**Product**
A Z-type bucket elevator with its own floor hopper and feeder. It lifts dry food from the floor to a weigher above a packing machine.

**Who needs it, and why**
Packers of granules, snacks and flakes now carry sacks up a platform. They want one person to fill at floor level, and the product to arrive whole.

**Targets**
- 5 m³/h at up to 0.8 kg/l
- Hopper of at least 60 litres, filled from 25 kg sacks, rim no higher than 950 mm
- Under 450 kg empty; rolled into place by two people, then levelled
- No more than 1,000 mm wide, controls included
- Fits under a 4,300 mm ceiling

**What it must fit**
- The weigher's infeed is 300 mm across, its rim 3,250 mm above the floor. Leave 20 to 60 mm above the rim.
- The packing machine's frame reaches 900 mm from the infeed's centre toward the elevator.
- Supply: 400 V, three phases and neutral, 50 Hz, at most 1.5 kW
- The weigher gives a 24 V demand signal.

**Use and safety**
- Two shifts a day in a dry food plant
- No open oil or grease over the product
- Whatever the product touches comes off by hand or is wiped in place
- Moving parts are guarded; opening a guard for daily access stops the machine
- A jam at full speed stops the machine within 2 s, without damage
- Electrical equipment to EN 60204-1

**Volume and cost**
- 200 a year
- Factory cost up to €11,000; tooling up to €60,000 in all

**Who makes it**
We build food machinery, with our own machining, sheet-metal, welding and assembly halls. Regular suppliers cover castings, forgings, mouldings, extrusions, printed parts, rubber, coatings, drives and electrical gear.

---

**What the flow and the lift ask**

5 m³/h is 83 litres a minute. I don't want buckets more than half full, or they spill at the bends. A 1.8 litre bucket then carries 0.9 litres, and 93 must pass each minute.

The rising run is 3,182 mm between the bend axles. With a bucket every 127 mm, 25 are climbing. If someone floods them, they hold 25 x 1.8 x 0.8 = 36 kg, or 353 N. With friction I estimate 520 N at the chains. The hopper I size for 710 N of product, because somebody will fill it with coarse salt.

**Buckets that lap, on two chains**

Buckets could hang with gaps between them, but then the feeder would have to stop at every gap or spill. I let them lap instead. Each lip reaches 4 mm over the next bucket's pouring edge and 3 mm above it, so the feed can run on without a break.

Two stainless C2052 chains with acetal rollers carry them. Every fourth pin is extended, which gives the 127 mm. The rollers run dry in polyethylene channels, so nothing drips on the product. A bucket 360 mm wide between two chains gives a casing of 520 mm. That leaves room within 1,000 mm for the control box on one side and the outriggers.

**Tipping without throwing**

A fast elevator flings its load out at the head and breaks flakes. Here the chain runs at 0.3 m/s at most, and a fixed cam turns each bucket by a peg on its end. It tips 135 degrees, which leaves the pouring wall 12 degrees off vertical. Nylon ramps then let it back to level. Two more ramps in the base reverse the lap, so that the buckets part freely at the tail.

The arm places the spout 1,765 mm from the column's face. The base ends about 1,045 mm short of the spout's centre, clear of the packing machine's 900 mm.

**Drive at the floor**

A drive at the head would pull the loaded strand directly. But it puts about 19 kg of gearmotor at 3.7 m on a machine that is rolled about. In the base it lowers the centre of mass by 19 x 3.45 / 390 = 0.17 m, and can be serviced from the floor. The price is that the empty strand carries the pull too.

520 N at 0.296 m/s is only 154 W. The 0.75 kW motor has far more, so a friction limiter on its shaft sets the pull, not the motor. It slips at 50 N m. Through the 20:40 chain, less 4% loss, that is 96 N m at the drive shaft, or 789 N on a sprocket of 121.6 mm pitch radius. This is 1.5 times the working pull.

A sensor counts six holes in a drive sprocket, 0.43 s apart at full speed. When two fail to come, the inverter trips and the brake sets.

The tail moves 65 mm on jack screws. That takes up 130 mm of chain, just over one bucket pitch, so a worn chain can lose four links and be tightened again.

**Feeding from a low hopper**

A plain gate over the buckets would flood them, and a screw would crush snacks. I use a shaken tray that is also the hopper's floor, which keeps the rim at 820 mm. The gate above it opens from 3 to 83 mm.

An electromagnet pulls once per mains cycle, and the tray moves 1.8 mm forward and 20 degrees up. Four glass-laminate leaves, 95 x 6 with 96 mm free, carry it. At 19 GPa each gives 12 x 19,000 x 1,710 / 96³ = 441 N/mm. With an estimated 13 kg of tray against 25 kg of base, that is 72 Hz on stiff ends. I expect the give of yoke and tray to bring it near 63 Hz, and a full hopper to 59, still above 50.

The base has to be heavy, so it is grey iron, sand-cast, with its seats milled. A steel counterweight brings its centre of mass toward the line of throw.

**Where the tooling money goes**

One machine takes 96 buckets, so 19,200 a year. Welded from 1 mm stainless, each would weigh about 0.6 kg; in polypropylene it is about 0.2 kg. That saves some 40 kg a machine and a great deal of welding. The bucket gets the one injection mould, with two slides for its ends. It clips over 8 mm pins through a 7.3 mm throat.

No other part that we make reaches such numbers. Idler sprockets, cams and ramps are routed from cast nylon sheet, and the magnet's bobbin is printed.

**Casing and guards**

The casing is stainless 304, laser-cut and bent. Its side plates are 2 mm with 30 mm flanges, and the screwed covers are 1 mm. Base, column and arm bolt together at splice plates. Crumbs fall into two drawers in the floor. A 6 mm polycarbonate door shows the rising buckets. A coded safety switch watches each drawer and the door.

Bought in are chains, gearmotor, limiter, bearings, casters, feet and all electrical devices except the feeder's magnet.

**Order of assembly**

1. Weld the fittings to the side plates, and screw on the rails and all ramps but one.
2. Close the base over its beams, tail idler and drive shaft; add the gearmotor, floor and drawers.
3. Build the column and arm the same way, and bolt the three together.
4. Fit and wire the control box.
5. Thread the chains, then press each bucket on in its place through the open casing, and screw on the last ramp.
6. Fit the feeder, covers, funnel and, last, the hopper.

**Check against the brief**

- **Flow:** the conveyor meets it, with 140 buckets a minute and 7.6 m³/h at half full. The tray's own flow is to be tested.
- **Whole product:** to be tested.
- **Hopper:** met, with 73 litres and the rim at 820 mm, or 832 with the feet screwed down to lift the casters.
- **Mass:** estimated at 390 kg from the parts' volumes and the bought parts' weights. That is 60 kg under the limit, and it is to be weighed. Rolling by two people is to be tested, once the tipping angle on the casters has been worked out. The feet reach 12 mm below the casters, and so level a floor that falls less than that between them.
- **Width:** met, about 865 mm with the casters turned outward.
- **Ceiling:** met, about 3,906 mm at the feet's highest setting.
- **Weigher:** met. The 210 mm spout ends 35 to 47 mm above the rim.
- **Packing machine:** met, with about 1,045 mm free.
- **Supply:** met, rated 1.2 kW against 1.5. The limiter passes 50 N m at 46.7 rpm, or 244 W. Even at 50% efficiency the motor then draws 490 W, and brake, magnet and 24 V supply add at most about 440. The demand signal has its own socket and relay.
- **Lubricant:** met. Idler bearings are sealed, and the two greased units sit outside the casing.
- **Cleaning:** met. Hopper and funnel come off by hand, and buckets pull off at the window. The tray and the inlet's skirts are wiped in place; removing the tray takes four bolts under the feeder's cover.
- **Guards:** missed at two places. The trough between hood and tray is open for about 430 mm, and a hand can reach moving buckets there. Shrouds and a bulkhead cover the sprockets nearby, but not the buckets. The funnel comes off by hand for washing and has no switch; the buckets tip above it, 3.5 m up. Before release the trough must get a cover that keeps hands out. Opening it must stop the machine, and so must taking off the funnel, or the hopper, which bares the way along the tray to the buckets. A cover over the trough alone won't do: between the tray's rims and the hopper's slopes a gap of about 40 mm leads forward along the tray to the same buckets. How to close it round a tray that shakes, and by what way the new switches' cables reach the control box, has still to be worked out. The model still lacks this cover and the switches for cover, funnel and hopper.
- **Two shifts a day:** to be tested, above all the wear of the dry rollers and their channels.
- **Jam:** the inverter trips after 0.86 s by working; the whole stop is to be tested.
- **EN 60204-1:** to be tested.
- **Cost:** not costed. Before release the machine must be priced against €11,000, and the mould and the feeder base's casting pattern against €60,000. The single mould, the routed nylon and the common sheet thicknesses serve it.

Two weak spots remain in the feeder. The tray's and base's centres of mass lie an estimated 62 mm off one line of throw, so it will pitch somewhat, and its cover leaves little room for more counterweight. That stays open: the throw must be measured at both ends of the tray, and if the flow is uneven, the cover must grow to take a heavier counterweight. The feeder's tuning also depends on the laminate's stiffness, and must be checked by tapping the first tray, both empty and under a full hopper.

design.py (build123d, millimetres) builds the pieces and their assembly, and ends with product, the parts list, where each made piece names the folder of its shop programs. Its other words: bodies: what moves as one, the first standing still; joins: how the copies of a body hold; joints: a tree, each at 0 in the pose drawn; couples: gears, screws, belts and cables; followers: pushed along until they touch; springs: their two ends; order: each copy with the way it comes from, and how far; show: about six seconds of the product at work; window: a spring in windows of both bodies; carries: the load of its use; yearly: how many are made in a year; spec: the ratings, loads, sizes and flows of such a product; drives: what moves each axis; tools: tool points with their payload; harnesses: wires and cables with their ends, holds and runs, cut to length. Part 1 of 7:

FILE: design.py
"""Z-type bucket elevator in stainless steel: 96 swinging buckets of 1.8 litres, fed by a vibrating tray."""
from itertools import accumulate, pairwise
from math import asin, atan2, cos, degrees, pi, radians, sin, sqrt, tan

from build123d import *


FRONT, REAR = -1, 1
SIDES = (FRONT, REAR)
UP, DOWN, LEFT, RIGHT, FORE, AFT = (0, 0, 1), (0, 0, -1), (-1, 0, 0), (1, 0, 0), (0, -1, 0), (0, 1, 0)
STANDING, HANGING = (Align.CENTER, Align.CENTER, Align.MIN), (Align.CENTER, Align.CENTER, Align.MAX)

# ---- Fasteners
CLEAR = {4: 4.5, 5: 5.5, 6: 6.6, 8: 9, 10: 11, 12: 13, 14: 15, 16: 17}
HEXAGON = {5: (8, 3.5, 4.7), 6: (10, 4, 5.2), 8: (13, 5.3, 6.8), 10: (16, 6.4, 8.4), 12: (19, 7.5, 10), 14: (21, 8.8, 12.8), 16: (24, 10, 13)}  # flats, head, nut
BUTTON = {4: (7.6, 2.2, 2.5), 5: (9.5, 2.75, 3), 6: (10.5, 3.3, 4)}  # head, height, key
FLANGED_BUTTON = (13.6, 1.2)  # ISO 7380-2 M6, the collar's diameter and height
WASHER = {10: (10.5, 20, 2), 14: (15, 28, 2.5)}
TOOTHED_WASHER, RING_T = (11, 6.4, 0.7), 0.8  # DIN 6798 A for M6, and the ring terminal on it
LOCK_WASHER = {6: (10.8, 6.5, 2.2), 8: (13.5, 8.7, 2), 10: (16.6, 10.7, 2)}  # wedge-locking pairs, DIN 25201
NYLOC = {6: 7}  # ISO 7040, height
WELD_NUT = {8: 6.5, 14: 11, 16: 13}  # DIN 929, height
COARSE = {4: 0.7, 5: 0.8, 6: 1, 8: 1.25, 10: 1.5, 12: 1.75, 14: 2, 16: 2}
TAP_DRILL, DRILL_POINT = {4: 3.3, 5: 4.2, 6: 5, 8: 6.8, 10: 8.5}, 118
SINK_D = 13.44  # ISO 10642 M6
CLINCH = {4: (5.4, 7.9, 2), 5: (6.4, 8.7, 2), 6: (8.7, 11, 4)}  # shank, body, height

# ---- Casing
HALF = 260
SIDE_T, COVER_T, SHEET_T, TRAY_T, END_T = 2, 1, 1.2, 1.5, 4
INSIDE = HALF - SIDE_T
FLANGE, SCREW_Y, SCREW_MARGIN = 30, 243, 25
BASE_LEFT, BASE_RIGHT, BASE_BOTTOM, BASE_TOP = -715, 950, 80, 455
SLOPE_FOOT, SLOPE_HEAD = (BASE_LEFT, 377), (-462, BASE_TOP)
COLUMN_BACK, COLUMN_TOP = -420, 3465
BEVEL = 85
HOOD_X, HOOD_TOP, HOOD_FOOT = 160, 710, 457
HOOD_BROW, HOOD_KNEE = (HOOD_X - BEVEL, HOOD_TOP), (HOOD_X, HOOD_TOP - BEVEL)
ARM_NOSE, ARM_BOTTOM, ARM_TOP = -1990, 3520, 3890
CORNER_X, CORNER_BOTTOM = -665, 3340
CORNER_HEEL, CORNER_KNEE = (CORNER_X + BEVEL, CORNER_BOTTOM), (CORNER_X, CORNER_BOTTOM + BEVEL)
CORNER_LIP = 35
GUARD_X, INLET_HALF = 620, 168
SKIRT_FOOT, TUNNEL_X = (160, 417), 40  # the skirts and the hood's return run on under the hood
SHROUD_Y, SHROUD_T, SHROUD_R, SHROUD_SLOT, SHROUD_HEEL = 205.5, 1.5, 129, 96, (110, 25)  # a shroud lies 3 from its sprocket's face, and its edges within 5 of the chain and the hub
RETURN, RETURN_HALF = 15, HALF - FLANGE - 5  # a cover's free end is turned in between the flanges
VENT, VENT_GRID, VENT_Z = (90, 6), (110, 18, 4, 8), 250  # the slots' pitches and counts
SPLICE, SPLICE_BAR, SPLICE_X, SPLICE_BOLT_XS, SPLICE_ROWS = (310, 80, 4), (310, 20, 10), -178, (-140, -100, 100, 140), 56  # the arm's bolts lie clear of its sprockets
SPACER_X, SPACER_ZS = -246, (1850, 2650)
SPACER_FLANGE, SPACER_BOLTS = (45, 85, SPLICE[2]), 62
TUBE_D, TUBE_WALL, BOX_WALL, WELD_VENT = 38, 1.5, 2, 6
TIE_D, AXLE_THREAD = 16, 22
SLING_X, SLING_SLOT = 35, (50, 18)
SHACKLE_XS, SHACKLE_HOLE = (-1330, -330), 11  # in the arm's top flanges, on both sides of its centre of mass
BULKHEAD_X, BULKHEAD_ZS, BULKHEAD_SCREW_ZS, BULKHEAD_TAB = -450, (84, 452), (125, 420), 36
NIP_GUARD, NIP_GUARD_AT, NIP_GUARD_SCREWS = (135, 36), (-20, 250), 80  # height and flange
CHAIN_GUARD_R, CHAIN_GUARD_L, CHAIN_GUARD_W = 102, 270, 30
END_BOLT_ZS = (105, 270, 432)
STIFFENER, STIFFENER_L = 30, 450  # a tube across the end plate, against the feeder's overhang

# ---- Crumb drawers, which are drawn out at the rear
DRAWER_XS, CRUMB_HOLE_W, CRUMB_HOLE_YS = (-152, 435), 535, (-215, HALF - FLANGE)
DRAWER_W, DRAWER_H, DRAWER_T, DRAWER_Z, DRAWER_NOSE, DRAWER_GRIP = 550, 35, 0.8, 40, (-222, -175), 15
TONGUE_DROP, LATCH_NECK = 13, 12.8  # a quarter-turn latch, from the face of its door
DRAWER_Y = CRUMB_HOLE_YS[1] + TONGUE_DROP
DRAWER_LIP_Y, DRAWER_LIP_H, DRAWER_MAGNET_PITCH = -255, 32, 490  # the nose's lip carries a magnet at the end next to the other drawer
DRAWER_SWITCH, DRAWER_MAGNET_T, DRAWER_SWITCH_SCREWS = (36, 22, 13), 8, 22  # the switch lies on the front side's flange, and reads the magnet through the stainless floor
RUNNER_L, RUNNER_LEDGE, RUNNER_PLAY = 400, 15, 1

# ---- Window
PANEL_TOP = 2115
OPENING_HALF, OPENING_ZS, OPENING_R = 215, (845, 1895), 10
WINDOW_YS, WINDOW_ZS, WINDOW_T, WINDOW_R = (-235, 225), (720, 2010), 6, 6
HINGE_ZS, HINGE_X, HINGE_Y, HINGE_H, HINGE_SCREWS, HINGE_DOOR_Y = (1025, 1650), 14, 228, 50, 30, 205
LEAF_T = 6
WINDOW_LATCHES = {"lower window latch": (-175, 1000), "upper window latch": (-175, 1730)}
SENSOR, SENSOR_AT, SENSOR_SCREWS, SENSOR_TAG_T = (26, 40, 12), (-24, -199, 1335), [(-7, 10), (7, 10)], 10
SENSOR_BRACKET_T, SENSOR_BRACKET_FOOT = 4, 30

# ---- Funnel
FUNNEL_X, FUNNEL_HALF = -1765, (215, 250)
FUNNEL_CORNER, FUNNEL_FACETS = 35, 20  # the fanned bends stop short of a point, so that the die fits between them
FUNNEL_LAND = 2  # the frame overhangs the funnel's inside
FUNNEL_FRAME = FUNNEL_X - ARM_NOSE
SPOUT_D, SPOUT_BOTTOM, SPOUT_TOP = 210, 3285, 3335
FUNNEL_THROAT, FUNNEL_LIFT = SPOUT_D / 2 - 2, 1  # inside, so that the lower edge's outer corner stands on the spout's wall
THUMB_PITCH, THUMB_Z, TAB_W = 320, 3552, 30

# ---- Outriggers
OUTRIGGER_XS, OUTRIGGER_L = (-565, 850), 200
OUTRIGGER = [(0, 180), (45, 180), (100, 127), (100, BASE_BOTTOM)]  # out from the side, height
OUTRIGGER_T, OUTRIGGER_BACK_T, OUTRIGGER_WINDOW, SOLE_Z = 6, 8, (115, 52), 88
OUTRIGGER_BOLTS = [(x, z) for x in (-75, 75) for z in (107, 155)]
FOOT_AT, FOOT_D, FOOT_H = (70, 50), 105, 120
FOOT_TRAVEL = (-12, 40)  # down to lift the casters and level the base, up to roll
CASTER_AT, WHEEL_D, WHEEL_W, CASTER_TRAIL, CASTER_TURN = (-55, 70), 65, 32, 25, 45
BEAM_PLATE, BEAM_Z, BEAM, BEAM_OFFSET = (180, 85, 5), 86, 40, 30
BED_T, BED_WINDOW, BED_WINDOW_Y, CLAMP_BAR = 4, (120, 240), -85, (150, 20, 10)

# ---- Conveyor chain: C2052 with extended pins (pitch, roller, inner width, plate height, plate, pin, over pins, bore)
PITCH, ROLLER = 31.75, 19.05
C2052 = (PITCH, ROLLER, 9.4, 15, 2, 5.08, 20.8, 5.12)
CHAIN_Y, BUCKETS, LINKS_A_BUCKET = 214, 96, 4
BUCKET_PITCH = LINKS_A_BUCKET * PITCH
SMALL, LARGE, SPROCKET_T = 24, 28, 8
TOOTH_CHAMFER, TOOTH_CHAMFER_ANGLE = 2.5, 30
BASE_AXIS, ARM_AXIS = 277, 3722
DRIVE_X, HEAD_X = -224, -1677
TIES = [(190, BASE_AXIS), (-980, ARM_AXIS)]
PIVOT_D, PIVOT_L, PIVOT_COLLAR = 8, 11, 1.5  # the pins end short of the buckets' rings
RAIL_W, RAIL_H, GROOVE_W, GROOVE_H, RAIL_GAP, RAIL_LEAD = 32, 28, 20, 15.5, 10, (20, 3)  # the grooves' floors leave each chain 1.1 of side play
RAIL_SLOT_W, RAIL_POCKET_W, RAIL_GROWTH, RAIL_SEAT = 10, 16, 6, 7.5  # a rail is located by one round hole, and grows in slots when warm
RAIL_COLLAR, RAIL_COLLAR_BORE, RAIL_FLOAT = 9, 6.4, 0.2  # each screw is tightened on its post's collar, which stands proud of the rail's seat
RAILS = {"Long rail": (900, (0, -350, 350)), "Short rail": (450, (-150, 150))}  # length, screws with the locating one first
POST_D, POST_THREAD, STAND_OFF, STAND_OFF_FOOT = 16, 14, 20, (32, SIDE_T)
STAND_OFF_THREAD = 13

# ---- Bucket, about its pivot
BUCKET_HALF, BUCKET_DEPTH, BUCKET_WALL, BUCKET_R, BUCKET_DRAFT = 180, 64, 2.5, 42, 2
POUR_X, POUR_SLOPE, HEEL_X, HEEL_SLOPE = -67, 33, 56, 23
LIP_X, LIP_Z = 64, 3
BUCKET_COVE, BUCKET_ROOT, GABLE_HALF, GABLE_R = 1.5, 0.8, 12, 10
BOSS_D, BOSS_Y, PIVOT_BORE, BORE_L = 14.5, 201.6, 8.1, 21  # the bore is drafted, 8.3 to 8.5 along the pin
CLIP_THROAT, CLIP_LAND, CLIP_LEAD, CLIP_L, CLIP_DRAFT = 7.3, 3.2, 22, 19, 0.55  # each boss is slit from below, and clips over its pin
CLIP_LIFT = 13  # a bucket that is lifted so far is free of its pins
RING_AT, RING_D, RING_Y, RING_WALL = (8, -20.5), 59, 190, 2.2  # set toward the lip, so that it slides on its ramp down to 30 degrees
PEGS, PEG_D, PEG_Y = {side: (side * 37, -32) for side in SIDES}, 9.6, 200  # a ramp under the rear one lifts the lip, under the front one the pouring edge

# ---- Cams: links past the sprocket's first tooth, the bucket's tilt, and its rate a link
TIPPING = [(-1, 0, 0), (2, 30, 15), (7, 105, 15), (10.5, 135, 0), (14, 90, -17), (17.5, 32, -12), (19.5, 23, -2), (27.5, 0, 0)]
LAPPING = [(-18, 0, 0), (-14.1, 28, 0), (-11.9, 0, -20), (-9.6, -30, 0), (-6.5, -30, 0), (-0.5, 0, 0)]  # reverses the lap, and lets the bucket down without a swing
CAM_T, CAM_PLAY, CAM_SETTING = 6, 0.1, 8
CAM_REACH = {  # under 30 degrees friction would wedge the ring on its ramp, so the peg takes over, at the same rate
    "Tipping cam": ("head", -1.5, 11), "Righting ramp": ("head", 11.5, 17.6), "Settling ramp": ("head", 17.5, 27.5), "Lip ramp": ("tail", -18, -11.9), "Lap ramp": ("tail", -12.1, -0.5)}
CAMS = {  # side, outer face, the corners that close its track, screws
    "Tipping cam": (REAR, PEG_Y, [(5, -55), (5, 34), (260, 34), (260, 78)], [(160, 52), (235, 52)]),
    "Righting ramp": (REAR, RING_Y, [(205, -172), (205, -196), (-8, -196), (-8, -134)], [(15, -184), (165, -184)]),
    "Settling ramp": (REAR, PEG_Y, [(550, -165), (550, -196), (190, -196), (190, -140)], [(225, -184), (480, -184)]),
    "Lip ramp": (REAR, PEG_Y, [(-335, -170), (-335, -194), (-575, -194), (-575, -163)], [(-535, -183), (-360, -183)]),
    "Lap ramp": (FRONT, PEG_Y, [(-30, -165), (-30, -194), (-440, -194), (-440, -172)], [(-380, -183), (-100, -183)])}

# ---- Idlers
AXLE_D, SLEEVE_D, SLEEVE_BORE = 25, 28, 20.1
AXLE_FLOAT = 0.3  # on each side of an inner ring, so that the welded hubs' spacing can't preload the bearings
BEARING_BORE, BEARING_D, BEARING_W, BEARING_RING, BEARING_SHOULDER, BEARING_Y = 20, 47, 14, 28.6, 41, 212  # 6204
SLEEVE_L = INSIDE - BEARING_Y - BEARING_W - AXLE_FLOAT
AXLE_SEAT, AXLE_END, HUB_SEAT = 19.99, 19.9, 46.99  # 20 g6 for the ring that stands and may slide, 47 M7 for the one that turns
CIRCLIP_T, CIRCLIP_GROOVE = 1.75, (49.5, 1.85)  # DIN 472 for a bore of 47
HUB_D, HUB_YS, HUB_FLANGE, HUB_FLANGE_T, HUB_CIRCLE, HUB_SCREWS, HUB_NECK, HUB_SOCKET = 58, (196, 232), 88, 6, 74, 3, 46, 5
TAKE_UP, JACK_L, JACK_ROOM, JACK_ROOM_W, GUIDE_PLAY = (-25, 40), 100, (9, 72), 20, 0.4
BLOCK_XS, BLOCK_H, BLOCK_T, GUIDE, LUG_X, LUG_T = (-20, 90), 40, 30, 6, 146, 6  # the block is thick enough for a socket to go on its jack screw
SLIDE_WASHER = (20, 11, 2.5)  # DIN 1441; it runs in the side's slot and holds the block clear of the side
BLOCK_Y = INSIDE + SLIDE_WASHER[2]
JACK_H = BLOCK_Y - HALF + BLOCK_T / 2
LUG_H, LUG_HOLE, GUIDE_L = 30, 10.2, LUG_X - BLOCK_XS[0] - TAKE_UP[0]  # the guides run on to the lug and brace it
TAKE_UP_COVER, COVER_POST, COVER_POST_PITCH = (445, 125), 40, 395
TAKE_UP_COVER_X = BASE_RIGHT - TAKE_UP_COVER[0] / 2

# ---- Drive
SHAFT_D, SHAFT_HALF = 30, 302
SHAFT_HOLE, PAD_L, PAD_T, PAD_R = 34, 160, 3, 20
UCFL_BOLTS, UCFL_L, UCFL_W, UCFL_T, UCFL_RING, UCFL_SCREW = 117, 148, 80, 15, 45, 33  # UCFL 206
KEY_W, KEY_H, KEY_L, KEY_SINK, KEY_RISE = 8, 7, 32, 4, 3.3  # DIN 6885
DRIVE_HUB_D, DRIVE_HUB_L, DRIVE_SPIGOT, SPIGOT_PLAY, SHAFT_PLAY = 58, 36, 50, 0.1, 0.02
WEB_HOLES, JIG_HOLES = (136, 52, 6), (190, 6.6, 3)  # circle, diameter, count
SHOE_R, SHOE_W, SHOE_POST = 132, 32, INSIDE - CHAIN_Y - SPROCKET_T / 2
B08 = (12.7, 8.51, 7.75, 11.8, 1.5, 4.45, 17, 0)  # 08B-1
MOTOR_TEETH, WHEEL_TEETH, MOTOR_LINKS, MOTOR_CHAIN_Y = 20, 40, 84, 236
MOTOR_HEIGHT, MOTOR_FACE, MOTOR_SHAFT, MOTOR_FEET, MOTOR_FEET_Y, MOTOR_FOOT_T = 115, 203, (25, 50), (130, 90), 135, 14
WHEEL_HUB_D, WHEEL_SET_SCREW, MOTOR_SLIDE = 58, 11, 12
WHEEL_T = 7.2
LIMITER_D, LIMITER_BUSH, LIMITER_YS, SLIP_TORQUE = 65, 40, (205, 253), 50  # N m, one and a half times what the loaded chains ask
MOTOR_BOX, MOTOR_BOX_TOP, MOTOR_BOX_FLOOR, MOTOR_BOX_WALL, MOTOR_LID_SCREWS = (100, 120, 60), (0, -225, 125), 84, 3, (88, 108)  # terminal box, from the shaft's shoulder
MOTOR_ENTRY, MOTOR_ENTRY_L, MOTOR_EARTH = (0, MOTOR_BOX_TOP[1] - MOTOR_BOX[1] / 2, 100), 10, (33, -252, MOTOR_BOX_FLOOR)
MOTOR_BOARD, MOTOR_BOARD_Y, MOTOR_WAYS, MOTOR_WAY_PITCH = (50, 24, 26), -184, 5, 8  # three phases and the brake's two
GEAR_RATIO, MOTOR_RPM = 30, 1400
ROTATION_ANGLE, ROTATION_GAP, ROTATION_FOOT = -60, 3, 25  # the rotation sensor counts the holes in the front drive sprocket's web

# ---- Feeder
DECK_Z, DECK_HALF, DECK_T, DECK_END = 240, 120, 3, 1403
DECK_X = BASE_RIGHT + END_T
BRACKET_KNEE, BRACKET_TIP, BRACKET_NOSE = 1090, (1395, 198), (DECK_END, 228)
BRACKET_BOLTS = [(x, z) for x in (985, 1015) for z in (160, 205)]
BRACKET_LUG, CHEEK_FLANGE = (80, 85, 8), 26
FEEDER_COVER = [(1235, 472), (1272, 472), (1376, 436), (DECK_END, 378), (DECK_END, DECK_Z)]
FEEDER_COVER_X, FEEDER_SCREWS = 965, [(x, y) for x in (1075, 1360) for y in (-104, 104)]
MOUNT_D, MOUNT_H, MOUNT_STUD, MOUNTS = 30, 20, 20, [(x, y) for x in (987, 1226) for y in (-58, 58)]
FEEDER_SOLE = (971, 1242, 74, 14)  # from, to, half width, thickness
FEEDER_POST, FEEDER_WEB, SEAT_PAD, CAST_DRAFT, CAST_STOCK, FEEDER_EARTH = 44, 24, 2, 1.2, 3, (1172, 295)
SEAT_BELOW, PEDESTAL_ABOVE, PEDESTAL_H, PEDESTAL_BACK, SOLE_BEVEL = 13, 27, 50, 20, (20, 5)  # the seats about their bolts, the pedestal's back before the rear seat
LEAN, SEAT_XS, SEAT_Z = 20, (1020, 1210), 305
SPRING_SPAN, SPRING_W, SPRING_T, LEAVES, SHIM_T = 126, 95, 6, 2, 1  # with the give of yoke and tray they tune the feeder to 63 Hz, and to 59 under a full hopper
COUNTERWEIGHT_D, COUNTERWEIGHT_AT = 80, (1340, 395)  # it brings the base's centre of mass back toward the tray's line of throw
WEIGHT_ARM_T, WEIGHT_ARM_R, WEIGHT_ARM_EDGE, WEIGHT_BOLT_X, WEIGHT_BOLT_ZS = 6, 28, 14, 1171, (335, 392)
P_CLIP_AT, P_CLIP = (1045, 300), (12, 12, 1)  # width, screw to cable, and band
CLAMP_W, CLAMP_T, CLAMP_BOLTS = 30, 8, 50
PACK_T = LEAVES * (SPRING_T + SHIM_T) - SHIM_T
YOKE_TOP, YOKE_W, YOKE_T = 461, 130, 6
BRACE_T, BRACE_Y, BRACE_EDGE = 4, 102, [(978, 436), (1050, 428), (1200, 428), (1240, 412), (1264, 412)]  # the lower edge leaves the armature's nuts and the air gap open
TRAY_LUG, TRAY_BOLT_XS, TRAY_BOLT_Y = 20, (992, 1210), 90  # the tray is bolted from below, so that its floor stays smooth
TRAY_EARTH, TRAY_STRAP, TRAY_STRAP_L = (1105, 440), [(1125, 88, 305), (1100, 96, 370)], 185
CORE_LEG, CORE_STACK, AIR_GAP, ARMATURE_AT, MAGNET_PLATE, CORE_BOLTS = 32, 64, 2, 22, 8, 120  # EI 96
MAGNET_PLATE_W, CORE_PLATE_L, ARMATURE_PLATE_L, ARMATURE_PLATE_T, ROD_L, ROD_OUT = 70, 144, 104, 10, 65, 34
CORE_AT = ARMATURE_AT + ARMATURE_PLATE_T + CORE_LEG / 2 + AIR_GAP
PEDESTAL_AT = CORE_AT + 2 * CORE_LEG + MAGNET_PLATE
BOBBIN_L, BOBBIN_WALL, COIL_BUILD, POTTING_T = 46, 1.5, 12, 2
COIL_TURNS, COIL_WIRE, COIL_AMPS = 850, 0.71, 1.5  # for full half-waves of 230 V: 1.1 T and 20 W
MAGNET_MEAN, MAGNET_PEAK = 290, 780  # newtons across the gap
STROKE = 1.8  # the feeder controller's upper limit is trimmed to it, with the hopper full
TRAY_FLOOR, TRAY_TOP, TRAY_HALVES, TRAY_RIM, TRAY_R = 482.5, 582, (165, 205), 12, 4
TRAY_FLOOR_XS, TRAY_TOP_XS = (590, 1228), (550, 1327)
SADDLE_XS, SADDLE_W, TRAY_RIB_L = (640, 1222), 140, 320  # saddle and rib keep the floor from drumming at 50 Hz
SADDLE_H = TRAY_FLOOR - TRAY_T - YOKE_TOP

# ---- Hopper
HOPPER_X, HOPPER_HALF, HOPPER_RIM, HOPPER_LIP = 984, (300, 225), 45, 22
HOPPER_TOP, HOPPER_KNEE = 820, 673
HOPPER_BOTTOM, OUTLET_HALF, OUTLET_BACK = TRAY_FLOOR + 3, 100, 235  # the walls run down to the tray, which is the hopper's floor; their valleys lie at 49 degrees and more
MOUTH_HALF, HOPPER_SKIRT_L = 138, 85  # the skirts stiffen the sides, and run on past the gate to keep the stream narrow as far as the tray's lip
WELD_GAP = 0.05
POST, POST_BOTTOM, HEAD_L = (40, 30), 122, 380
POST_PAD_W, POST_PAD_H, POST_PAD, POST_BOLT_ZS, HEAD_STUDS, SOCKET_HOLE = 24, 50, 10, (185, 385), 340, 20
GATE_H, GATE_STUDS, GATE_STUD_Z, GATE_TRAVEL, GATE_PLAY = 210, 120, 680, 40, 1
GATE_Z = HOPPER_BOTTOM + GATE_TRAVEL
GATE_GRIP, GATE_SLOT = 20, 6.4

# ---- Control box, about the middle of its lower back edge
BOX_AT = (COLUMN_BACK / 2, -HALF, 1195)
BOX_W, BOX_D, BOX_H, BOX_KNEE, BOX_TOP_D = 390, 192, 510, 378, 135
COLLAR_H, COLLAR_R, GASKET_W, GASKET_T = 8, 2, 12, 5
BOX_OPENING, BOX_OPENING_X, BOX_BOLTS = (330, 335), -3, [(x, z) for x in (-100, 100) for z in (60, 330)]
DOOR_XS, DOOR_ZS, DOOR_D, DOOR_GAP = (-193, 183), (2, 375), 12, 1
DOOR_MID = sum(DOOR_ZS) / 2
BARREL_D, BARREL_L, BARREL_PIN, BARREL_ZS = 10, 25, 14, (70, 305)
LATCH_X, LATCH_HOLE = -130, 19
BUTTONS_A_ROW, BUTTON_PITCH, BUTTON_ROWS, BUTTON_HOLE = 4, 80, (25, -40), 22.5  # 22 mm devices, about the middle of the desk
DESK_PLATE, DESK_SCREW_GRID = (382, 136, SHEET_T), (180, 118, 3, 2)  # the screws' pitches and counts
BUTTON_TRAVEL, BUTTON_DEPTH = 4, 40
ISOLATOR_PLATE, ISOLATOR_FLANGE, ISOLATOR_FIXING = (64, 64, 6), (60, 60, 10), 48  # four screws through plate and wall take the switching torque
ISOLATOR, ISOLATOR_AT, INLET_AT, WEIGHER_AT = (45, 55, 50), (-85, 415), (-85, 480), (-85, 55)  # on the left side
FILTER, FILTER_HOLE, FAN_AT, FAN_D, EXHAUST_AT, EXHAUST_D = 116, 92, (100, -133), 42, (-115, 290), 16
VENT_SEAL, VENT_SEAL_W, VENT_SEAL_T, VENT_SEAL_SQUEEZE = FILTER - 6, 2.5, 2, 0.6
MAT, MAT_T, LOUVRE_T, LOUVRE_BARB = 88, 10, 5, (20, 3)
MAIN_EARTH, FRAME_EARTH, WALL_EARTH, DOOR_EARTH = (-35, 440), (-72, 17), (-140, 230), (105, 120)
DOOR_STRAP, DOOR_STRAP_L, DESK_LOOM = [(175, -150, 170), (135, -165, 215), (105, -185, 200)], 250, (140, 440)
PLATE, PLATE_Z, PLATE_SCREWS, DIN_L, DIN_H, DIN_X, DIN_ZS = (320, 310), 185, (290, 280), 264, 7.5, -5, (295, 120)
DUCT_W, DUCT_WALL, DUCT_SLOT, DUCT_PITCH, FIXING_MARGIN = 25, 1.2, 8, 20, 25
DUCTS = {"Middle duct": (3, 197, 250, 0), "Bottom duct": (73, 43, 110, 0), "Rising duct": (142, 183, 250, 90)}  # x, z, length, turn
DUCT_HS = dict(zip(DUCTS, (80, 60, 60)))
GLAND_HOLE, CABLE_D, BOX_GLAND, COLUMN_GLAND = 20.5, 11, (-50, -90), (-232, 1075)
CABLE_LOOP, CABLE_LOOP_L = [(-230, -350, 1040), (-160, -330, 900), (-140, -310, 820), (-170, -300, 740), (-235, -290, 710), (-305, -290, 735), (-335, -300, 810), (-305, -320, 910), (-245, -335, 1020)], 1060
FEEDER_CABLE_D, SENSOR_CABLE_D, BASE_LINE_D, BACK_GLANDS, END_GLAND_Y = 7, 5.2, 9.6, [(-25, 18), (12, 18), (118, 18)], -95
CABLE_Z, MOTOR_CABLE_Z, TIE_MOUNT, TIE_BRIDGE, TIE_MOUNT_H = 340, 365, 28, 20, 6
MOTOR_LANE, FEEDER_LANE = -212, -183
CONDUIT_D, CONDUIT_WALL, CONDUIT_TIE = 20, 1, 20  # a cable is tied so far from each end of its conduit
CONDUITS = {  # section, the first tie, way, length
    "Motor down conduit": ("column", (MOTOR_LANE, 872), DOWN, 240), "Motor cross conduit": ("base", (-300, MOTOR_CABLE_Z), LEFT, 140),
    "Feeder down conduit": ("column", (FEEDER_LANE, 1100), DOWN, 520), "Feeder cross conduit": ("base", (-120, CABLE_Z), RIGHT, 940),
    "Sensor conduit": ("column", (-108, 1085), (1, 0, -4), 580)}  # it slants past the lower bend's axle and the splice plate
BASE_TIES = [*(((40, z), DOWN) for z in (405, 272, 124)), ((-75, 228), LEFT)]  # for the cables of the drawer switches and the rotation sensor
BOX_TIE = (-15, -68)
SENSOR_TIES = [((BOX_AT[0] + BACK_GLANDS[1][0], 1320), UP), ((-100, 1400), RIGHT)]
CABLE_BRACKET, CABLE_BRACKET_Z = (20, 40, 62, 25), 1000  # width, foot, height and saddle
GLAND_NECK, GLAND_H, JACKET_PAST = 9, 20, 13  # a jacket ends so far past its gland
DEVICES = {  # rail, place along it, width, height, depth
    "Breaker": (0, -101, 72, 85, 70), "Contactor": (0, -42, 45, 80, 90), "Inverter": (0, 26, 72, 128, 120), "Feeder controller": (0, 99, 54, 90, 60),
    "Sensor terminals": (1, -115, 38.5, 50, 45), "Terminal row": (1, -35, 118, 50, 45), "Demand relay": (1, 41, 16, 80, 70), "Safety relay": (1, 65, 22.5, 90, 110), "Power supply": (1, 103, 40, 90, 100)}
DEVICE_FRONTS = {"Breaker": (66, 8, 9), "Contactor": (14, 10, 2), "Inverter": (52, 70, 6), "Feeder controller": (36, 24, 2)}  # toggle, plunger or keypad
DEVICE_SLICES = {"Breaker": 4, "Terminal row": 19, "Sensor terminals": 11}
TOP, BOTTOM, LOW, HIGH = 1, -1, 14, 35  # a device's ends, and the heights over the rail at which wires go in
TERMINALS = {  # device, end, tier, the first one's place along it, count, pitch
    "breaker in": ("Breaker", TOP, LOW, -27, 4, 18), "breaker out": ("Breaker", BOTTOM, LOW, -27, 4, 18),
    "contactor in": ("Contactor", BOTTOM, LOW, -15, 4, 10), "contactor out": ("Contactor", TOP, LOW, -15, 4, 10), "contactor control": ("Contactor", BOTTOM, HIGH, -12, 4, 8),
    "inverter in": ("Inverter", TOP, LOW, -12, 4, 8), "inverter out": ("Inverter", BOTTOM, LOW, -29, 5, 6), "inverter control": ("Inverter", BOTTOM, HIGH, -12.5, 6, 5),
    "controller in": ("Feeder controller", TOP, LOW, -5, 2, 10), "controller out": ("Feeder controller", BOTTOM, LOW, -22, 3, 6), "controller control": ("Feeder controller", BOTTOM, HIGH, -6, 5, 5),
    "supply in": ("Power supply", BOTTOM, LOW, -5, 2, 10), "supply out": ("Power supply", TOP, HIGH, -7.5, 4, 5),
    "safety in": ("Safety relay", TOP, HIGH, -7.5, 4, 5), "safety out": ("Safety relay", BOTTOM, HIGH, -7.5, 4, 5),
    "demand contact": ("Demand relay", TOP, HIGH, -2.5, 2, 5), "demand coil": ("Demand relay", BOTTOM, HIGH, -2.5, 2, 5),
    **{f"{group} {side}": ("Terminal row", end, LOW, 6.2 * (way - 10), count, 6.2) for side, end in (("terminals", TOP), ("field", BOTTOM))
       for group, way, count in (("weigher", 1, 3), ("earth", 4, 1), ("motor", 5, 6), ("feeder", 11, 3), ("interlock", 14, 4), ("fan", 18, 2))},
    **{f"{group} {side}": ("Sensor terminals", end, LOW, 3.5 * (way - 6), count, 3.5) for side, end in (("terminals", TOP), ("field", BOTTOM))
       for group, way, count in (("left drawer", 1, 4), ("right drawer", 5, 4), ("rotation", 9, 3))}}


# ======== Geometry helpers

def xz(point, y=0):
    """A point of the side view, at y."""
    x, z = tuple(point)[:2]
    return Vector(x, y, z)


def polar(radius, angle):
    return Vector(radius * cos(radians(angle)), radius * sin(radians(angle)))


def left_of(way):
    return Vector(-way.Y, way.X).normalized()


def facing(point, normal, along=None):
    """A place whose z is the normal and whose x runs along."""
    along = along or (RIGHT if abs(Vector(normal).X) < 1e-9 else AFT)
    return Plane(point, x_dir=along, z_dir=normal).location


def on_side(side, points, y=HALF, inward=False):
    """Places at side-view points, y from the middle, looking out of the casing or into it."""
    return [facing(xz(p, side * y), (0, -side if inward else side, 0)) for p in points]


def on_both(points, y=HALF, inward=False):
    return [place for side in SIDES for place in on_side(side, points, y, inward)]


def lifted(places, height):
    return [place * Pos(0, 0, height) for place in places]


def behind(places, depth):
    """The same places on the other face of a wall."""
    return [place * Pos(0, 0, -depth) * Rot(180, 0, 0) for place in places]


def contour(points):
    """A face through corners (x, y) or (x, y, radius)."""
    corners, edges = [], []
    for k, point in enumerate(points):
        a, b, c = (Vector(*tuple(p)[:2]) for p in (points[k - 1], point, points[(k + 1) % len(points)]))
        radius = (*point, 0)[2]
        u, v = (a - b).normalized(), (c - b).normalized()
        half = radians(u.get_angle(v)) / 2
        corners.append([b + u * (radius / tan(half)), b + (u + v).normalized() * (radius / sin(half) - radius), b + v * (radius / tan(half))] if radius else [b])
    for before, here in pairwise(corners[-1:] + corners):
        edges.append(Edge.make_line(before[-1], here[0]))
        if len(here) == 3:
            edges.append(Edge.make_three_point_arc(*here))
    return Face(Wire(edges))


def folded(path, t, spans, view, radius=None):
    """Sheet that lies to the left of a path in the view, bent at each corner. spans: its half width, or for each leg the (from, to) across it at both ends."""
    radius = radius or t
    points = [Vector(*p) for p in path]
    ways = [(b - a).normalized() for a, b in pairwise(points)]
    spans = spans if isinstance(spans, list) else [((-spans, spans),) * 2] * len(ways)
    turns = [0, *(atan2(u.cross(v).Z, u.dot(v)) for u, v in pairwise(ways)), 0]
    radii = [radius + t if turn > 0 else -radius for turn in turns]
    setbacks = [r * tan(turn / 2) for r, turn in zip(radii, turns)]

    def edge(leg, run):
        share = run / (points[leg + 1] - points[leg]).length
        return [points[leg] + ways[leg] * run + Vector(0, 0, a + (b - a) * share) for a, b in zip(*spans[leg])]

    with BuildPart() as sheet:
        for k, way in enumerate(ways):
            start, end = edge(k, setbacks[k]), edge(k, (points[k + 1] - points[k]).length - setbacks[k + 1])
            extrude(Face(Wire.make_polygon(start + end[::-1])), t, dir=left_of(way))
            if turns[k + 1]:
                onward = edge(k + 1, setbacks[k + 1])
                low, high = (Vector(end[0].X, end[0].Y, z) for z in (max(end[0].Z, onward[0].Z), min(end[1].Z, onward[1].Z)))
                section = Face(Wire.make_polygon([low, high, high + left_of(way) * t, low + left_of(way) * t]))
                add(Solid.revolve(section, abs(degrees(turns[k + 1])), Axis(low + left_of(way) * radii[k + 1], (0, 0, turns[k + 1]))))
    return sheet.part.transform_shape(view.reverse_transform)


def flanged(outline, folds, t, depth, side):
    """A side-view plate with its outer face on y = 0 and flanges turned inward along the folds, which run clockwise."""
    inward, bend = Vector(0, -side, 0), 2 * t
    gap = bend + t / 2
    with BuildPart() as plate:
        with BuildSketch(Plane.XZ):
            add(contour(outline))
            for start, end in folds:
                a, b = Vector(*start), Vector(*end)
                way, out = (b - a).normalized(), left_of(b - a)
                add(contour([a + out, b + out, b - out * bend, a - out * bend]), mode=Mode.SUBTRACT)
                for point, relief in ((start, a + way * gap / 2), (end, b - way * gap / 2)):
                    if point not in outline:
                        with Locations(relief - out * bend):
                            Circle(gap / 2, mode=Mode.SUBTRACT)
        extrude(amount=t, dir=inward)
        for start, end in folds:
            run = xz(end) - xz(start)
            across = -xz(left_of(Vector(*end) - Vector(*start)))
            with BuildSketch(Plane(xz(start) + run.normalized() * gap, x_dir=across, z_dir=across.cross(inward))):
                with Locations((bend, bend)):
                    Circle(bend)
                    Circle(t, mode=Mode.SUBTRACT)
                Rectangle(bend, bend, align=Align.MIN, mode=Mode.INTERSECT)
                with Locations((0, bend)):
                    Rectangle(t, depth - bend, align=Align.MIN)
            extrude(amount=run.length - 2 * gap, dir=run.normalized())
    return plate.part


def round_the(outline):
    return list(pairwise(outline + outline[:1]))


def drilled_plate(length, width, t, holes=(), d=0, corner=3):
    with BuildPart() as plate:
        with BuildSketch():
            RectangleRounded(length, width, corner)
            if holes:
                with Locations(*holes):
                    Circle(d / 2, mode=Mode.SUBTRACT)
        extrude(amount=t)
    return plate.part


def round_tube(d, bore, length):
    with BuildPart() as tube:
        with BuildSketch():
            Circle(d / 2)
            Circle(bore / 2, mode=Mode.SUBTRACT)
        extrude(amount=length)
    return tube.part


def box_tube(width, height, length, wall=BOX_WALL):
    with BuildPart() as tube:
        with BuildSketch():
            RectangleRounded(width, height, 2 * wall)
            RectangleRounded(width - 2 * wall, height - 2 * wall, wall, mode=Mode.SUBTRACT)
        extrude(amount=length)
    return tube.part


def tapped_hole(d, depth):
    """A blind thread from z = 0 downward, with the room for the tap's lead and the drill's point under it."""
    core, floor = TAP_DRILL[d] / 2, depth + 3 * COARSE[d]
    with BuildPart() as hole:
        with BuildSketch(Plane.XZ):
            add(contour([(0, 0), (d / 2, 0), (d / 2, -depth), (core, -depth), (core, -floor), (0, -floor - core / tan(radians(DRILL_POINT / 2)))]))
        revolve(axis=Axis.Z)
    return hole.part


def pair(pitch, across=False):
    return [(0, s * pitch / 2) if across else (s * pitch / 2, 0) for s in (-1, 1)]


# ======== The chains' paths

def pitch_radius(teeth, pitch=PITCH):
    return pitch / 2 / sin(pi / teeth)


class Loop:
    """A chain round sprockets {name: (centre, teeth)}; teeth count negative where it turns clockwise. Distances along it are in links."""

    def __init__(self, pitch, wheels):
        self.pitch, self.wheels, self.straight, self.wrap, self.first_pin = pitch, wheels, {}, {}, 0
        names = list(wheels)
        for name, onward in round_the(names):
            (a, ra), (b, rb) = ((Vector(*wheels[n][0]), pitch_radius(wheels[n][1], pitch)) for n in (name, onward))
            heading = degrees(atan2((b - a).Y, (b - a).X) - asin((rb - ra) / (b - a).length))
            self.straight[name] = (a + polar(ra, heading - 90), heading, sqrt((b - a).length ** 2 - (rb - ra) ** 2))
        for before, name in round_the(names):
            teeth, arrives = wheels[name][1], self.straight[before][1]
            self.wrap[name] = (arrives, (self.straight[name][1] - arrives) * teeth / 360 % abs(teeth))
        *marks, self.links = accumulate((self.wrap[n][1] + self.straight[n][2] / pitch for n in names), initial=0)
        self.meets = dict(zip(names, marks))

    def point(self, link):
        name = [n for n, mark in self.meets.items() if mark <= link % self.links][-1]
        past = link % self.links - self.meets[name]
        (centre, teeth), (arrives, wrapped), (start, heading, _) = self.wheels[name], self.wrap[name], self.straight[name]
        if past < wrapped:
            return Vector(*centre) + polar(pitch_radius(teeth, self.pitch), arrives - 90 + past * 360 / teeth)
        return start + polar((past - wrapped) * self.pitch, heading)

    def past(self, name, link):
        """Links since the chain met that sprocket; negative before it."""
        return (link - self.meets[name] + self.links / 2) % self.links - self.links / 2

    def wheel_place(self, name):
        """The sprocket's middle, its z toward the front and its x through a roller."""
        centre = Vector(*self.wheels[name][0])
        return facing(xz(centre), FORE, xz(self.point(self.first_pin + int(self.meets[name]) + 2) - centre))


def tensioned(loop_at, links, slack, tight):
    """Where the movable sprocket stands when a chain of so many links is taut."""
    for _ in range(40):
        middle = (slack + tight) / 2
        slack, tight = (middle, tight) if loop_at(middle).links < links else (slack, middle)
    return middle


def conveyor_at(tail_x):
    small, large = pitch_radius(SMALL), pitch_radius(LARGE)
    return Loop(PITCH, {"head": ((HEAD_X, ARM_AXIS), SMALL), "return bend": ((DRIVE_X - 2 * small, ARM_AXIS - 2 * small), -SMALL),
                        "drive": ((DRIVE_X, BASE_AXIS), SMALL), "tail": ((tail_x, BASE_AXIS), SMALL),
                        "lower bend": ((0, BASE_AXIS + small + large), -LARGE), "upper bend": ((-2 * large, ARM_AXIS), LARGE)})


def motor_chain_at(motor_x):
    return Loop(B08[0], {"motor": ((motor_x, BEAM_Z + BEAM + MOTOR_HEIGHT), MOTOR_TEETH), "drive": ((DRIVE_X, BASE_AXIS), WHEEL_TEETH)})


TAIL_X = tensioned(conveyor_at, BUCKETS * LINKS_A_BUCKET, HOOD_X, BASE_RIGHT)
MOTOR_X = tensioned(motor_chain_at, MOTOR_LINKS, COLUMN_BACK, BASE_LEFT)
CONVEYOR, MOTOR_CHAIN = conveyor_at(TAIL_X), motor_chain_at(MOTOR_X)
AXES = {name: centre for name, (centre, _) in CONVEYOR.wheels.items()}
KEY_WAY = Plane(CONVEYOR.wheel_place("drive")).x_dir
MOTOR_CHAIN.first_pin = (MOTOR_CHAIN.meets["drive"] + (degrees(atan2(KEY_WAY.Z, KEY_WAY.X)) - MOTOR_CHAIN.wrap["drive"][0] + 90) * WHEEL_TEETH / 360) % 1


def tilt(link):
    """How far the cams have turned a bucket at that place, lip upward."""
    for wheel, law in (("head", TIPPING), ("tail", LAPPING)):
        past = CONVEYOR.past(wheel, link)
        for (start, a, rate_a), (end, b, rate_b) in pairwise(law):
            if start <= past <= end:
                t = (past - start) / (end - start)
                return a + (b - a) * t * t * (3 - 2 * t) + (end - start) * t * (1 - t) * (rate_a * (1 - t) - rate_b * t)
    return 0


def cam_track(name):
    """Arcs, about the sprocket's centre, that the bucket's peg or ring slides along."""
    wheel, start, end = CAM_REACH[name]
    side, face, _, _ = CAMS[name]
    follower, d = (PEGS[side], PEG_D) if face == PEG_Y else (RING_AT, RING_D)
    hand = 1 if name == "Tipping cam" else -1  # the cam lies inside the chain's loop, the ramps outside

    def centre(past):
        link = CONVEYOR.meets[wheel] + past
        return CONVEYOR.point(link) + Vector(*follower).rotate(Axis.Z, tilt(link)) - Vector(*AXES[wheel])

    steps = 2 * round(end - start + 1)
    spots = [start + (end - start) * k / steps for k in range(steps + 1)]
    points = [centre(s) + left_of(centre(s + 0.01) - centre(s - 0.01)) * hand * (d / 2 + CAM_PLAY) for s in spots]
    return [points[k:k + 3] for k in range(0, steps, 2)]


# ======== Where the casing is screwed together

def seam(start, end, count):
    """Screw places on both sides' flanges, along an edge that runs clockwise."""
    a, b = Vector(*start), Vector(*end)
    first, last = a + (b - a).normalized() * SCREW_MARGIN, b - (b - a).normalized() * SCREW_MARGIN
    spots = [first + (last - first) * (k / (count - 1) if count > 1 else 0.5) for k in range(count)]
    return [facing(xz(spot, side * SCREW_Y), xz(left_of(b - a)), AFT) for spot in spots for side in SIDES]


def screwed(path, *counts):
    return path, [place for (a, b), count in zip(pairwise(path), counts) for place in seam(a, b, count)]


BACK_COVER_L = (CORNER_BOTTOM - CORNER_LIP - BASE_TOP) / 2
COVERS = {  # its line in the side view, its screws
    "Floor pan": screwed([(BASE_RIGHT, BASE_BOTTOM), (BASE_LEFT, BASE_BOTTOM)], 6),
    "Back cover": screwed([(COLUMN_BACK, BASE_TOP), (COLUMN_BACK, BASE_TOP + BACK_COVER_L - 1)], 5),
    "Motor cover": screwed([(BASE_LEFT, BASE_BOTTOM), SLOPE_FOOT, SLOPE_HEAD, (COLUMN_BACK - 2, BASE_TOP)], 2, 2),
    "Corner housing": screwed([(COLUMN_BACK, CORNER_BOTTOM - CORNER_LIP), (COLUMN_BACK, CORNER_BOTTOM), CORNER_HEEL, CORNER_KNEE,
                               (CORNER_X, ARM_BOTTOM), (CORNER_X - CORNER_LIP, ARM_BOTTOM)], 1, 0, 0, 0, 1),
    "Arm floor": screwed([(CORNER_X - CORNER_LIP - 1, ARM_BOTTOM), (FUNNEL_X + FUNNEL_FRAME + 1, ARM_BOTTOM)], 3),
    "Nose cover": screwed([(ARM_NOSE, ARM_BOTTOM), (ARM_NOSE, ARM_TOP)], 2),
    "Roof": screwed([(ARM_NOSE, ARM_TOP), (0, ARM_TOP)], 5),
    "Upper cover": screwed([(0, ARM_TOP), (0, PANEL_TOP + 2)], 6),
    "Hood": screwed([(0, HOOD_TOP), HOOD_BROW, HOOD_KNEE, (HOOD_X, HOOD_FOOT)], 0, 1, 2),
    "Window panel": screwed([(0, PANEL_TOP), (0, HOOD_TOP + 2)], 5),
    "Tail guard": screwed([(GUARD_X, BASE_TOP), (BASE_RIGHT, BASE_TOP)], 2)}
RETURNS = {  # depth at the start and the end of its line, half width
    **dict.fromkeys(("Floor pan", "Nose cover", "Upper cover", "Window panel"), (RETURN, RETURN, RETURN_HALF)),
    "Hood": (0, HOOD_X - TUNNEL_X, SHROUD_Y), "Tail guard": (BASE_TOP - SKIRT_FOOT[1], 0, RETURN_HALF)}
SKIRT_XS = (HOOD_X + 2, GUARD_X - 1)
SKIRT_SCREWS = seam(*((x, BASE_TOP) for x in SKIRT_XS), 3)
UPPER_BACK_SCREWS = [Pos(0, 0, BACK_COVER_L) * place for place in COVERS["Back cover"][1]]
HINGE_FRAME_SCREWS = [facing((0, SCREW_Y, z + dz), RIGHT) for z in HINGE_ZS for dz, _ in pair(HINGE_SCREWS)]
HINGE_DOOR_SCREWS = [Pos(0, HINGE_DOOR_Y - SCREW_Y, 0) * place for place in HINGE_FRAME_SCREWS]
FLANGE_SCREWS = [place for _, screws in COVERS.values() for place in screws] + UPPER_BACK_SCREWS + SKIRT_SCREWS + HINGE_FRAME_SCREWS
END_BOLTS, POST_BOLTS = ([facing((BASE_RIGHT, side * SCREW_Y, z), RIGHT) for side in SIDES for z in zs] for zs in (END_BOLT_ZS, POST_BOLT_ZS))
BEARING_BOLTS = [(DRIVE_X + dx, BASE_AXIS) for dx, _ in pair(UCFL_BOLTS)]
NIP_GUARD_POSTS = [(NIP_GUARD_AT[0], NIP_GUARD_AT[1] + dz) for dz, _ in pair(NIP_GUARD_SCREWS)]
BULKHEAD_POSTS = [(BULKHEAD_X + BULKHEAD_TAB / 2, z) for z in BULKHEAD_SCREW_ZS]
FOOT_BOLTS = [(x + dx, z) for x in OUTRIGGER_XS for dx, z in OUTRIGGER_BOLTS]
THROUGH_GLANDS, BOX_NUTS = ([(BOX_AT[0] + x, BOX_AT[2] + z) for x, z in points] for points in (BACK_GLANDS, [*BOX_BOLTS, FRAME_EARTH]))
DRAWER_SWITCHES = [Pos(x - dx, -SCREW_Y) * Rot(0, 0, 180) for x, (dx, _) in zip(DRAWER_XS, pair(DRAWER_MAGNET_PITCH))]
SWITCH_SCREWS = [switch * Pos(screw) for switch in DRAWER_SWITCHES for screw in pair(DRAWER_SWITCH_SCREWS)]
THUMB_SCREWS = [(FUNNEL_X + dx, THUMB_Z) for dx, _ in pair(THUMB_PITCH)]

BASE_OUTLINE = [(BASE_LEFT, BASE_BOTTOM), SLOPE_FOOT, SLOPE_HEAD, (BASE_RIGHT, BASE_TOP), (BASE_RIGHT, BASE_BOTTOM)]
BASE_FOLDS = [((HOOD_X, BASE_TOP), b) if a == SLOPE_HEAD else (a, b) for a, b in round_the(BASE_OUTLINE)]
COLUMN_OUTLINE = [(COLUMN_BACK, BASE_TOP), (COLUMN_BACK, COLUMN_TOP), (0, COLUMN_TOP), (0, HOOD_TOP), HOOD_BROW, HOOD_KNEE, (HOOD_X, BASE_TOP)]
BACK_NOTCH, FACE_NOTCH = ([(x, z + dz) for dz, _ in pair(2.5 * SIDE_T)] for x, z in ((COLUMN_BACK, BASE_TOP + BACK_COVER_L), (0, PANEL_TOP + 1)))  # the long flanges are parted at the covers' joints
COLUMN_FOLDS = [((COLUMN_BACK, BASE_TOP), BACK_NOTCH[1]), (BACK_NOTCH[0], (COLUMN_BACK, CORNER_BOTTOM)), ((0, COLUMN_TOP), FACE_NOTCH[0]), (FACE_NOTCH[1], (0, HOOD_TOP + 2)),
                (HOOD_BROW, HOOD_KNEE), (HOOD_KNEE, (HOOD_X, BASE_TOP))]
ARM_OUTLINE = [(ARM_NOSE, ARM_BOTTOM), (ARM_NOSE, ARM_TOP), (0, ARM_TOP), (0, COLUMN_TOP), (CORNER_X, COLUMN_TOP), (CORNER_X, ARM_BOTTOM)]
ARM_FOLDS = [((CORNER_X - 2, ARM_BOTTOM), (ARM_NOSE, ARM_BOTTOM)), *pairwise(ARM_OUTLINE[:4])]


# ======== Casing. A side plate's origin is on its outer face, at the height of its lower edge, in line with the column's face.

def flange_screws(side, bottom):
    """The covers' screws in the side plate whose lower edge is at that height."""
    def level(z):
        return COLUMN_TOP if z > COLUMN_TOP else BASE_TOP if z > BASE_TOP else BASE_BOTTOM
    return [p for p in FLANGE_SCREWS if p.position.Y * side > 0 and level(round(p.position.Z)) == bottom]


def side_plate(outline, folds, side, holes):
    """holes: {diameter: side-view points}. The flanges take clinch nuts M5 for the covers."""
    bottom = min(z for _, z in outline)
    with BuildPart() as plate:
        with Locations((0, 0, -bottom)):
            add(flanged(outline, folds, SIDE_T, FLANGE, side))
        with Locations((0, -side * HALF, -bottom)):
            with Locations(*flange_screws(side, bottom)):
                Hole(CLINCH[5][0] / 2, 2 * SIDE_T)
            for d, points in holes.items():
                with Locations(*on_side(side, points)):
                    Hole(d / 2, 2 * SIDE_T)
    return plate.part

def make_base_side(side):
    holes = {CLEAR[8]: FOOT_BOLTS, CLEAR[10]: TIES[:1], CLEAR[14]: BEARING_BOLTS, SHAFT_HOLE: [AXES["drive"]]}
    with BuildPart() as plate:
        add(side_plate(BASE_OUTLINE, BASE_FOLDS, side, holes))
        with Locations((0, -side * HALF, -BASE_BOTTOM)), Locations(*END_BOLTS, *POST_BOLTS):
            Hole(CLEAR[8] / 2, 2 * SIDE_T)
        with BuildSketch(Plane.XZ), Locations((TAIL_X + sum(TAKE_UP) / 2, BASE_AXIS - BASE_BOTTOM)):
            SlotOverall(TAKE_UP[1] - TAKE_UP[0] + SLIDE_WASHER[0], SLIDE_WASHER[0] + 0.5)  # take-up slot
        extrude(amount=SIDE_T, both=True, mode=Mode.SUBTRACT)
        if side == FRONT:
            with Locations((0, HALF)), Locations(*SWITCH_SCREWS):
                Hole(CLEAR[4] / 2, 2 * SIDE_T)
    return plate.part


def make_column_side(side):
    return side_plate(COLUMN_OUTLINE, COLUMN_FOLDS, side, {CLEAR[10]: [AXES["lower bend"]]} | ({GLAND_HOLE: [COLUMN_GLAND, *THROUGH_GLANDS], CLINCH[6][0]: BOX_NUTS} if side == FRONT else {}))


def make_arm_side(side):
    with BuildPart() as plate:
        add(side_plate(ARM_OUTLINE, ARM_FOLDS, side, {CLEAR[10]: [AXES["head"], AXES["upper bend"], AXES["return bend"], TIES[1]], CLINCH[6][0]: THUMB_SCREWS}))
        with Locations(*[(x, side * (SCREW_Y - HALF), ARM_TOP - COLUMN_TOP) for x in SHACKLE_XS]):
            Hole(SHACKLE_HOLE / 2, 2 * SIDE_T)
    return plate.part


def make_cover(name):
    """A cover's origin is the middle of its first edge."""
    (path, screws), (at_start, at_end, half) = COVERS[name], RETURNS.get(name, (0, 0, 0))
    points, halves = [Vector(*point) for point in path], [HALF] * (len(path) - 1)
    if at_start:
        way = (points[1] - points[0]).normalized()
        corner = points[0] + way * COVER_T
        points, halves = [corner - left_of(way) * at_start, corner, *points[1:]], [half, *halves]
    if at_end:
        way = (points[-1] - points[-2]).normalized()
        corner = points[-1] - way * COVER_T
        points, halves = [*points[:-1], corner, corner - left_of(way) * at_end], [*halves, half]
    with BuildPart() as cover:
        with Locations(-xz(path[0])):
            add(folded(points, COVER_T, [((-half, half),) * 2 for half in halves], Plane.XZ))
            with Locations(*screws):
                Hole(CLEAR[5] / 2, 2 * COVER_T)
    return cover.part


def make_floor_pan():
    near, far = CRUMB_HOLE_YS
    with BuildPart() as pan:
        add(make_cover("Floor pan"))
        with BuildSketch(), Locations(*[(x - BASE_RIGHT, (near + far) / 2) for x in DRAWER_XS]):
            RectangleRounded(CRUMB_HOLE_W, far - near, OPENING_R)
        extrude(amount=-COVER_T, mode=Mode.SUBTRACT)
        with Locations((-BASE_RIGHT, 0)), Locations(*SWITCH_SCREWS):
            Hole(CLEAR[8] / 2, 2 * COVER_T)  # the pan comes off over the heads of the switches' screws
    return pan.part


def make_crumb_drawer():
    """A pan that is emptied over its sloping nose. Its face is wider than the rest, and stops against the runners. Its origin is on its underside."""
    (tip, heel), half, relief, rim = DRAWER_NOSE, DRAWER_W / 2, 2.5 * DRAWER_T, DRAWER_H - DRAWER_T
    top, floor = ((relief - DRAWER_Y, -relief - start) for start in DRAWER_NOSE)
    across, face = (relief - half, half - relief), (-half - RUNNER_LEDGE, half + RUNNER_LEDGE)
    with BuildPart() as drawer:
        add(folded([(-half, DRAWER_H), (-half, 0), (half, 0), (half, DRAWER_H)], DRAWER_T, list(pairwise([top, floor, floor, top])), Plane.XZ))
        add(folded([(DRAWER_LIP_Y, DRAWER_LIP_H), (tip, DRAWER_LIP_H), (heel, 0), (DRAWER_Y, 0), (DRAWER_Y, rim), (DRAWER_Y + DRAWER_GRIP, rim)], DRAWER_T,
                   [(across, across)] * 3 + [(face, face)] * 2, Plane.YZ))
        with Locations((0, -SCREW_Y, DRAWER_LIP_H)), Locations(*pair(DRAWER_MAGNET_PITCH)), Locations(*pair(DRAWER_SWITCH_SCREWS)):
            Hole(CLEAR[4] / 2, 2 * DRAWER_T)
        with Locations(facing((0, DRAWER_Y, DRAWER_H / 2), AFT)):
            Hole(LATCH_HOLE / 2, 2 * DRAWER_T)
    return drawer.part


def make_drawer_runner():
    """Its origin is on the floor pan, over the middle of the web's inner face."""
    drop = DRAWER_Z - BASE_BOTTOM + COVER_T
    with BuildPart() as runner:
        add(folded([(RUNNER_LEDGE, 0), (0, 0), (0, drop), (-RUNNER_LEDGE, drop)], COVER_T, RUNNER_L / 2, Plane.XZ))
    return runner.part


def make_inlet_skirt(side):
    """It covers a chain along the open base, and leads the product in between the buckets' ends. Its origin is on the base's top edge."""
    ledge, skirt = (tuple(x - GUARD_X for x in xs) for xs in (SKIRT_XS, (TUNNEL_X, SKIRT_XS[1])))
    with BuildPart() as guard:
        with Locations((0, -HALF, -BASE_TOP)):
            add(folded([SKIRT_FOOT, (INLET_HALF, BASE_TOP), (HALF, BASE_TOP)], COVER_T, [(skirt, skirt), (ledge, ledge)], Plane.YZ))
            with Locations((-GUARD_X, 0, 0)), Locations(*SKIRT_SCREWS):
                Hole(CLEAR[5] / 2, 2 * COVER_T)
        if side == FRONT:
            mirror(about=Plane.XZ, mode=Mode.REPLACE)
    return guard.part


def make_motor_cover():
    with BuildPart() as cover:
        add(make_cover("Motor cover"))
        with BuildSketch(Plane.YZ), Locations((0, VENT_Z - BASE_BOTTOM)), GridLocations(*VENT_GRID):
            SlotOverall(*VENT)  # cooling air for the motor
        extrude(amount=-COVER_T, mode=Mode.SUBTRACT)
    return cover.part


def make_window_panel():
    bottom, top = OPENING_ZS
    with BuildPart() as panel:
        add(make_cover("Window panel"))
        with BuildSketch(Plane.YZ), Locations((0, (bottom + top) / 2 - PANEL_TOP)):
            RectangleRounded(2 * OPENING_HALF, top - bottom, OPENING_R)
        extrude(amount=COVER_T, mode=Mode.SUBTRACT)
        with Locations((0, 0, -PANEL_TOP)), Locations(*HINGE_FRAME_SCREWS):
            Hole(CLEAR[5] / 2, 2 * COVER_T)
    return panel.part
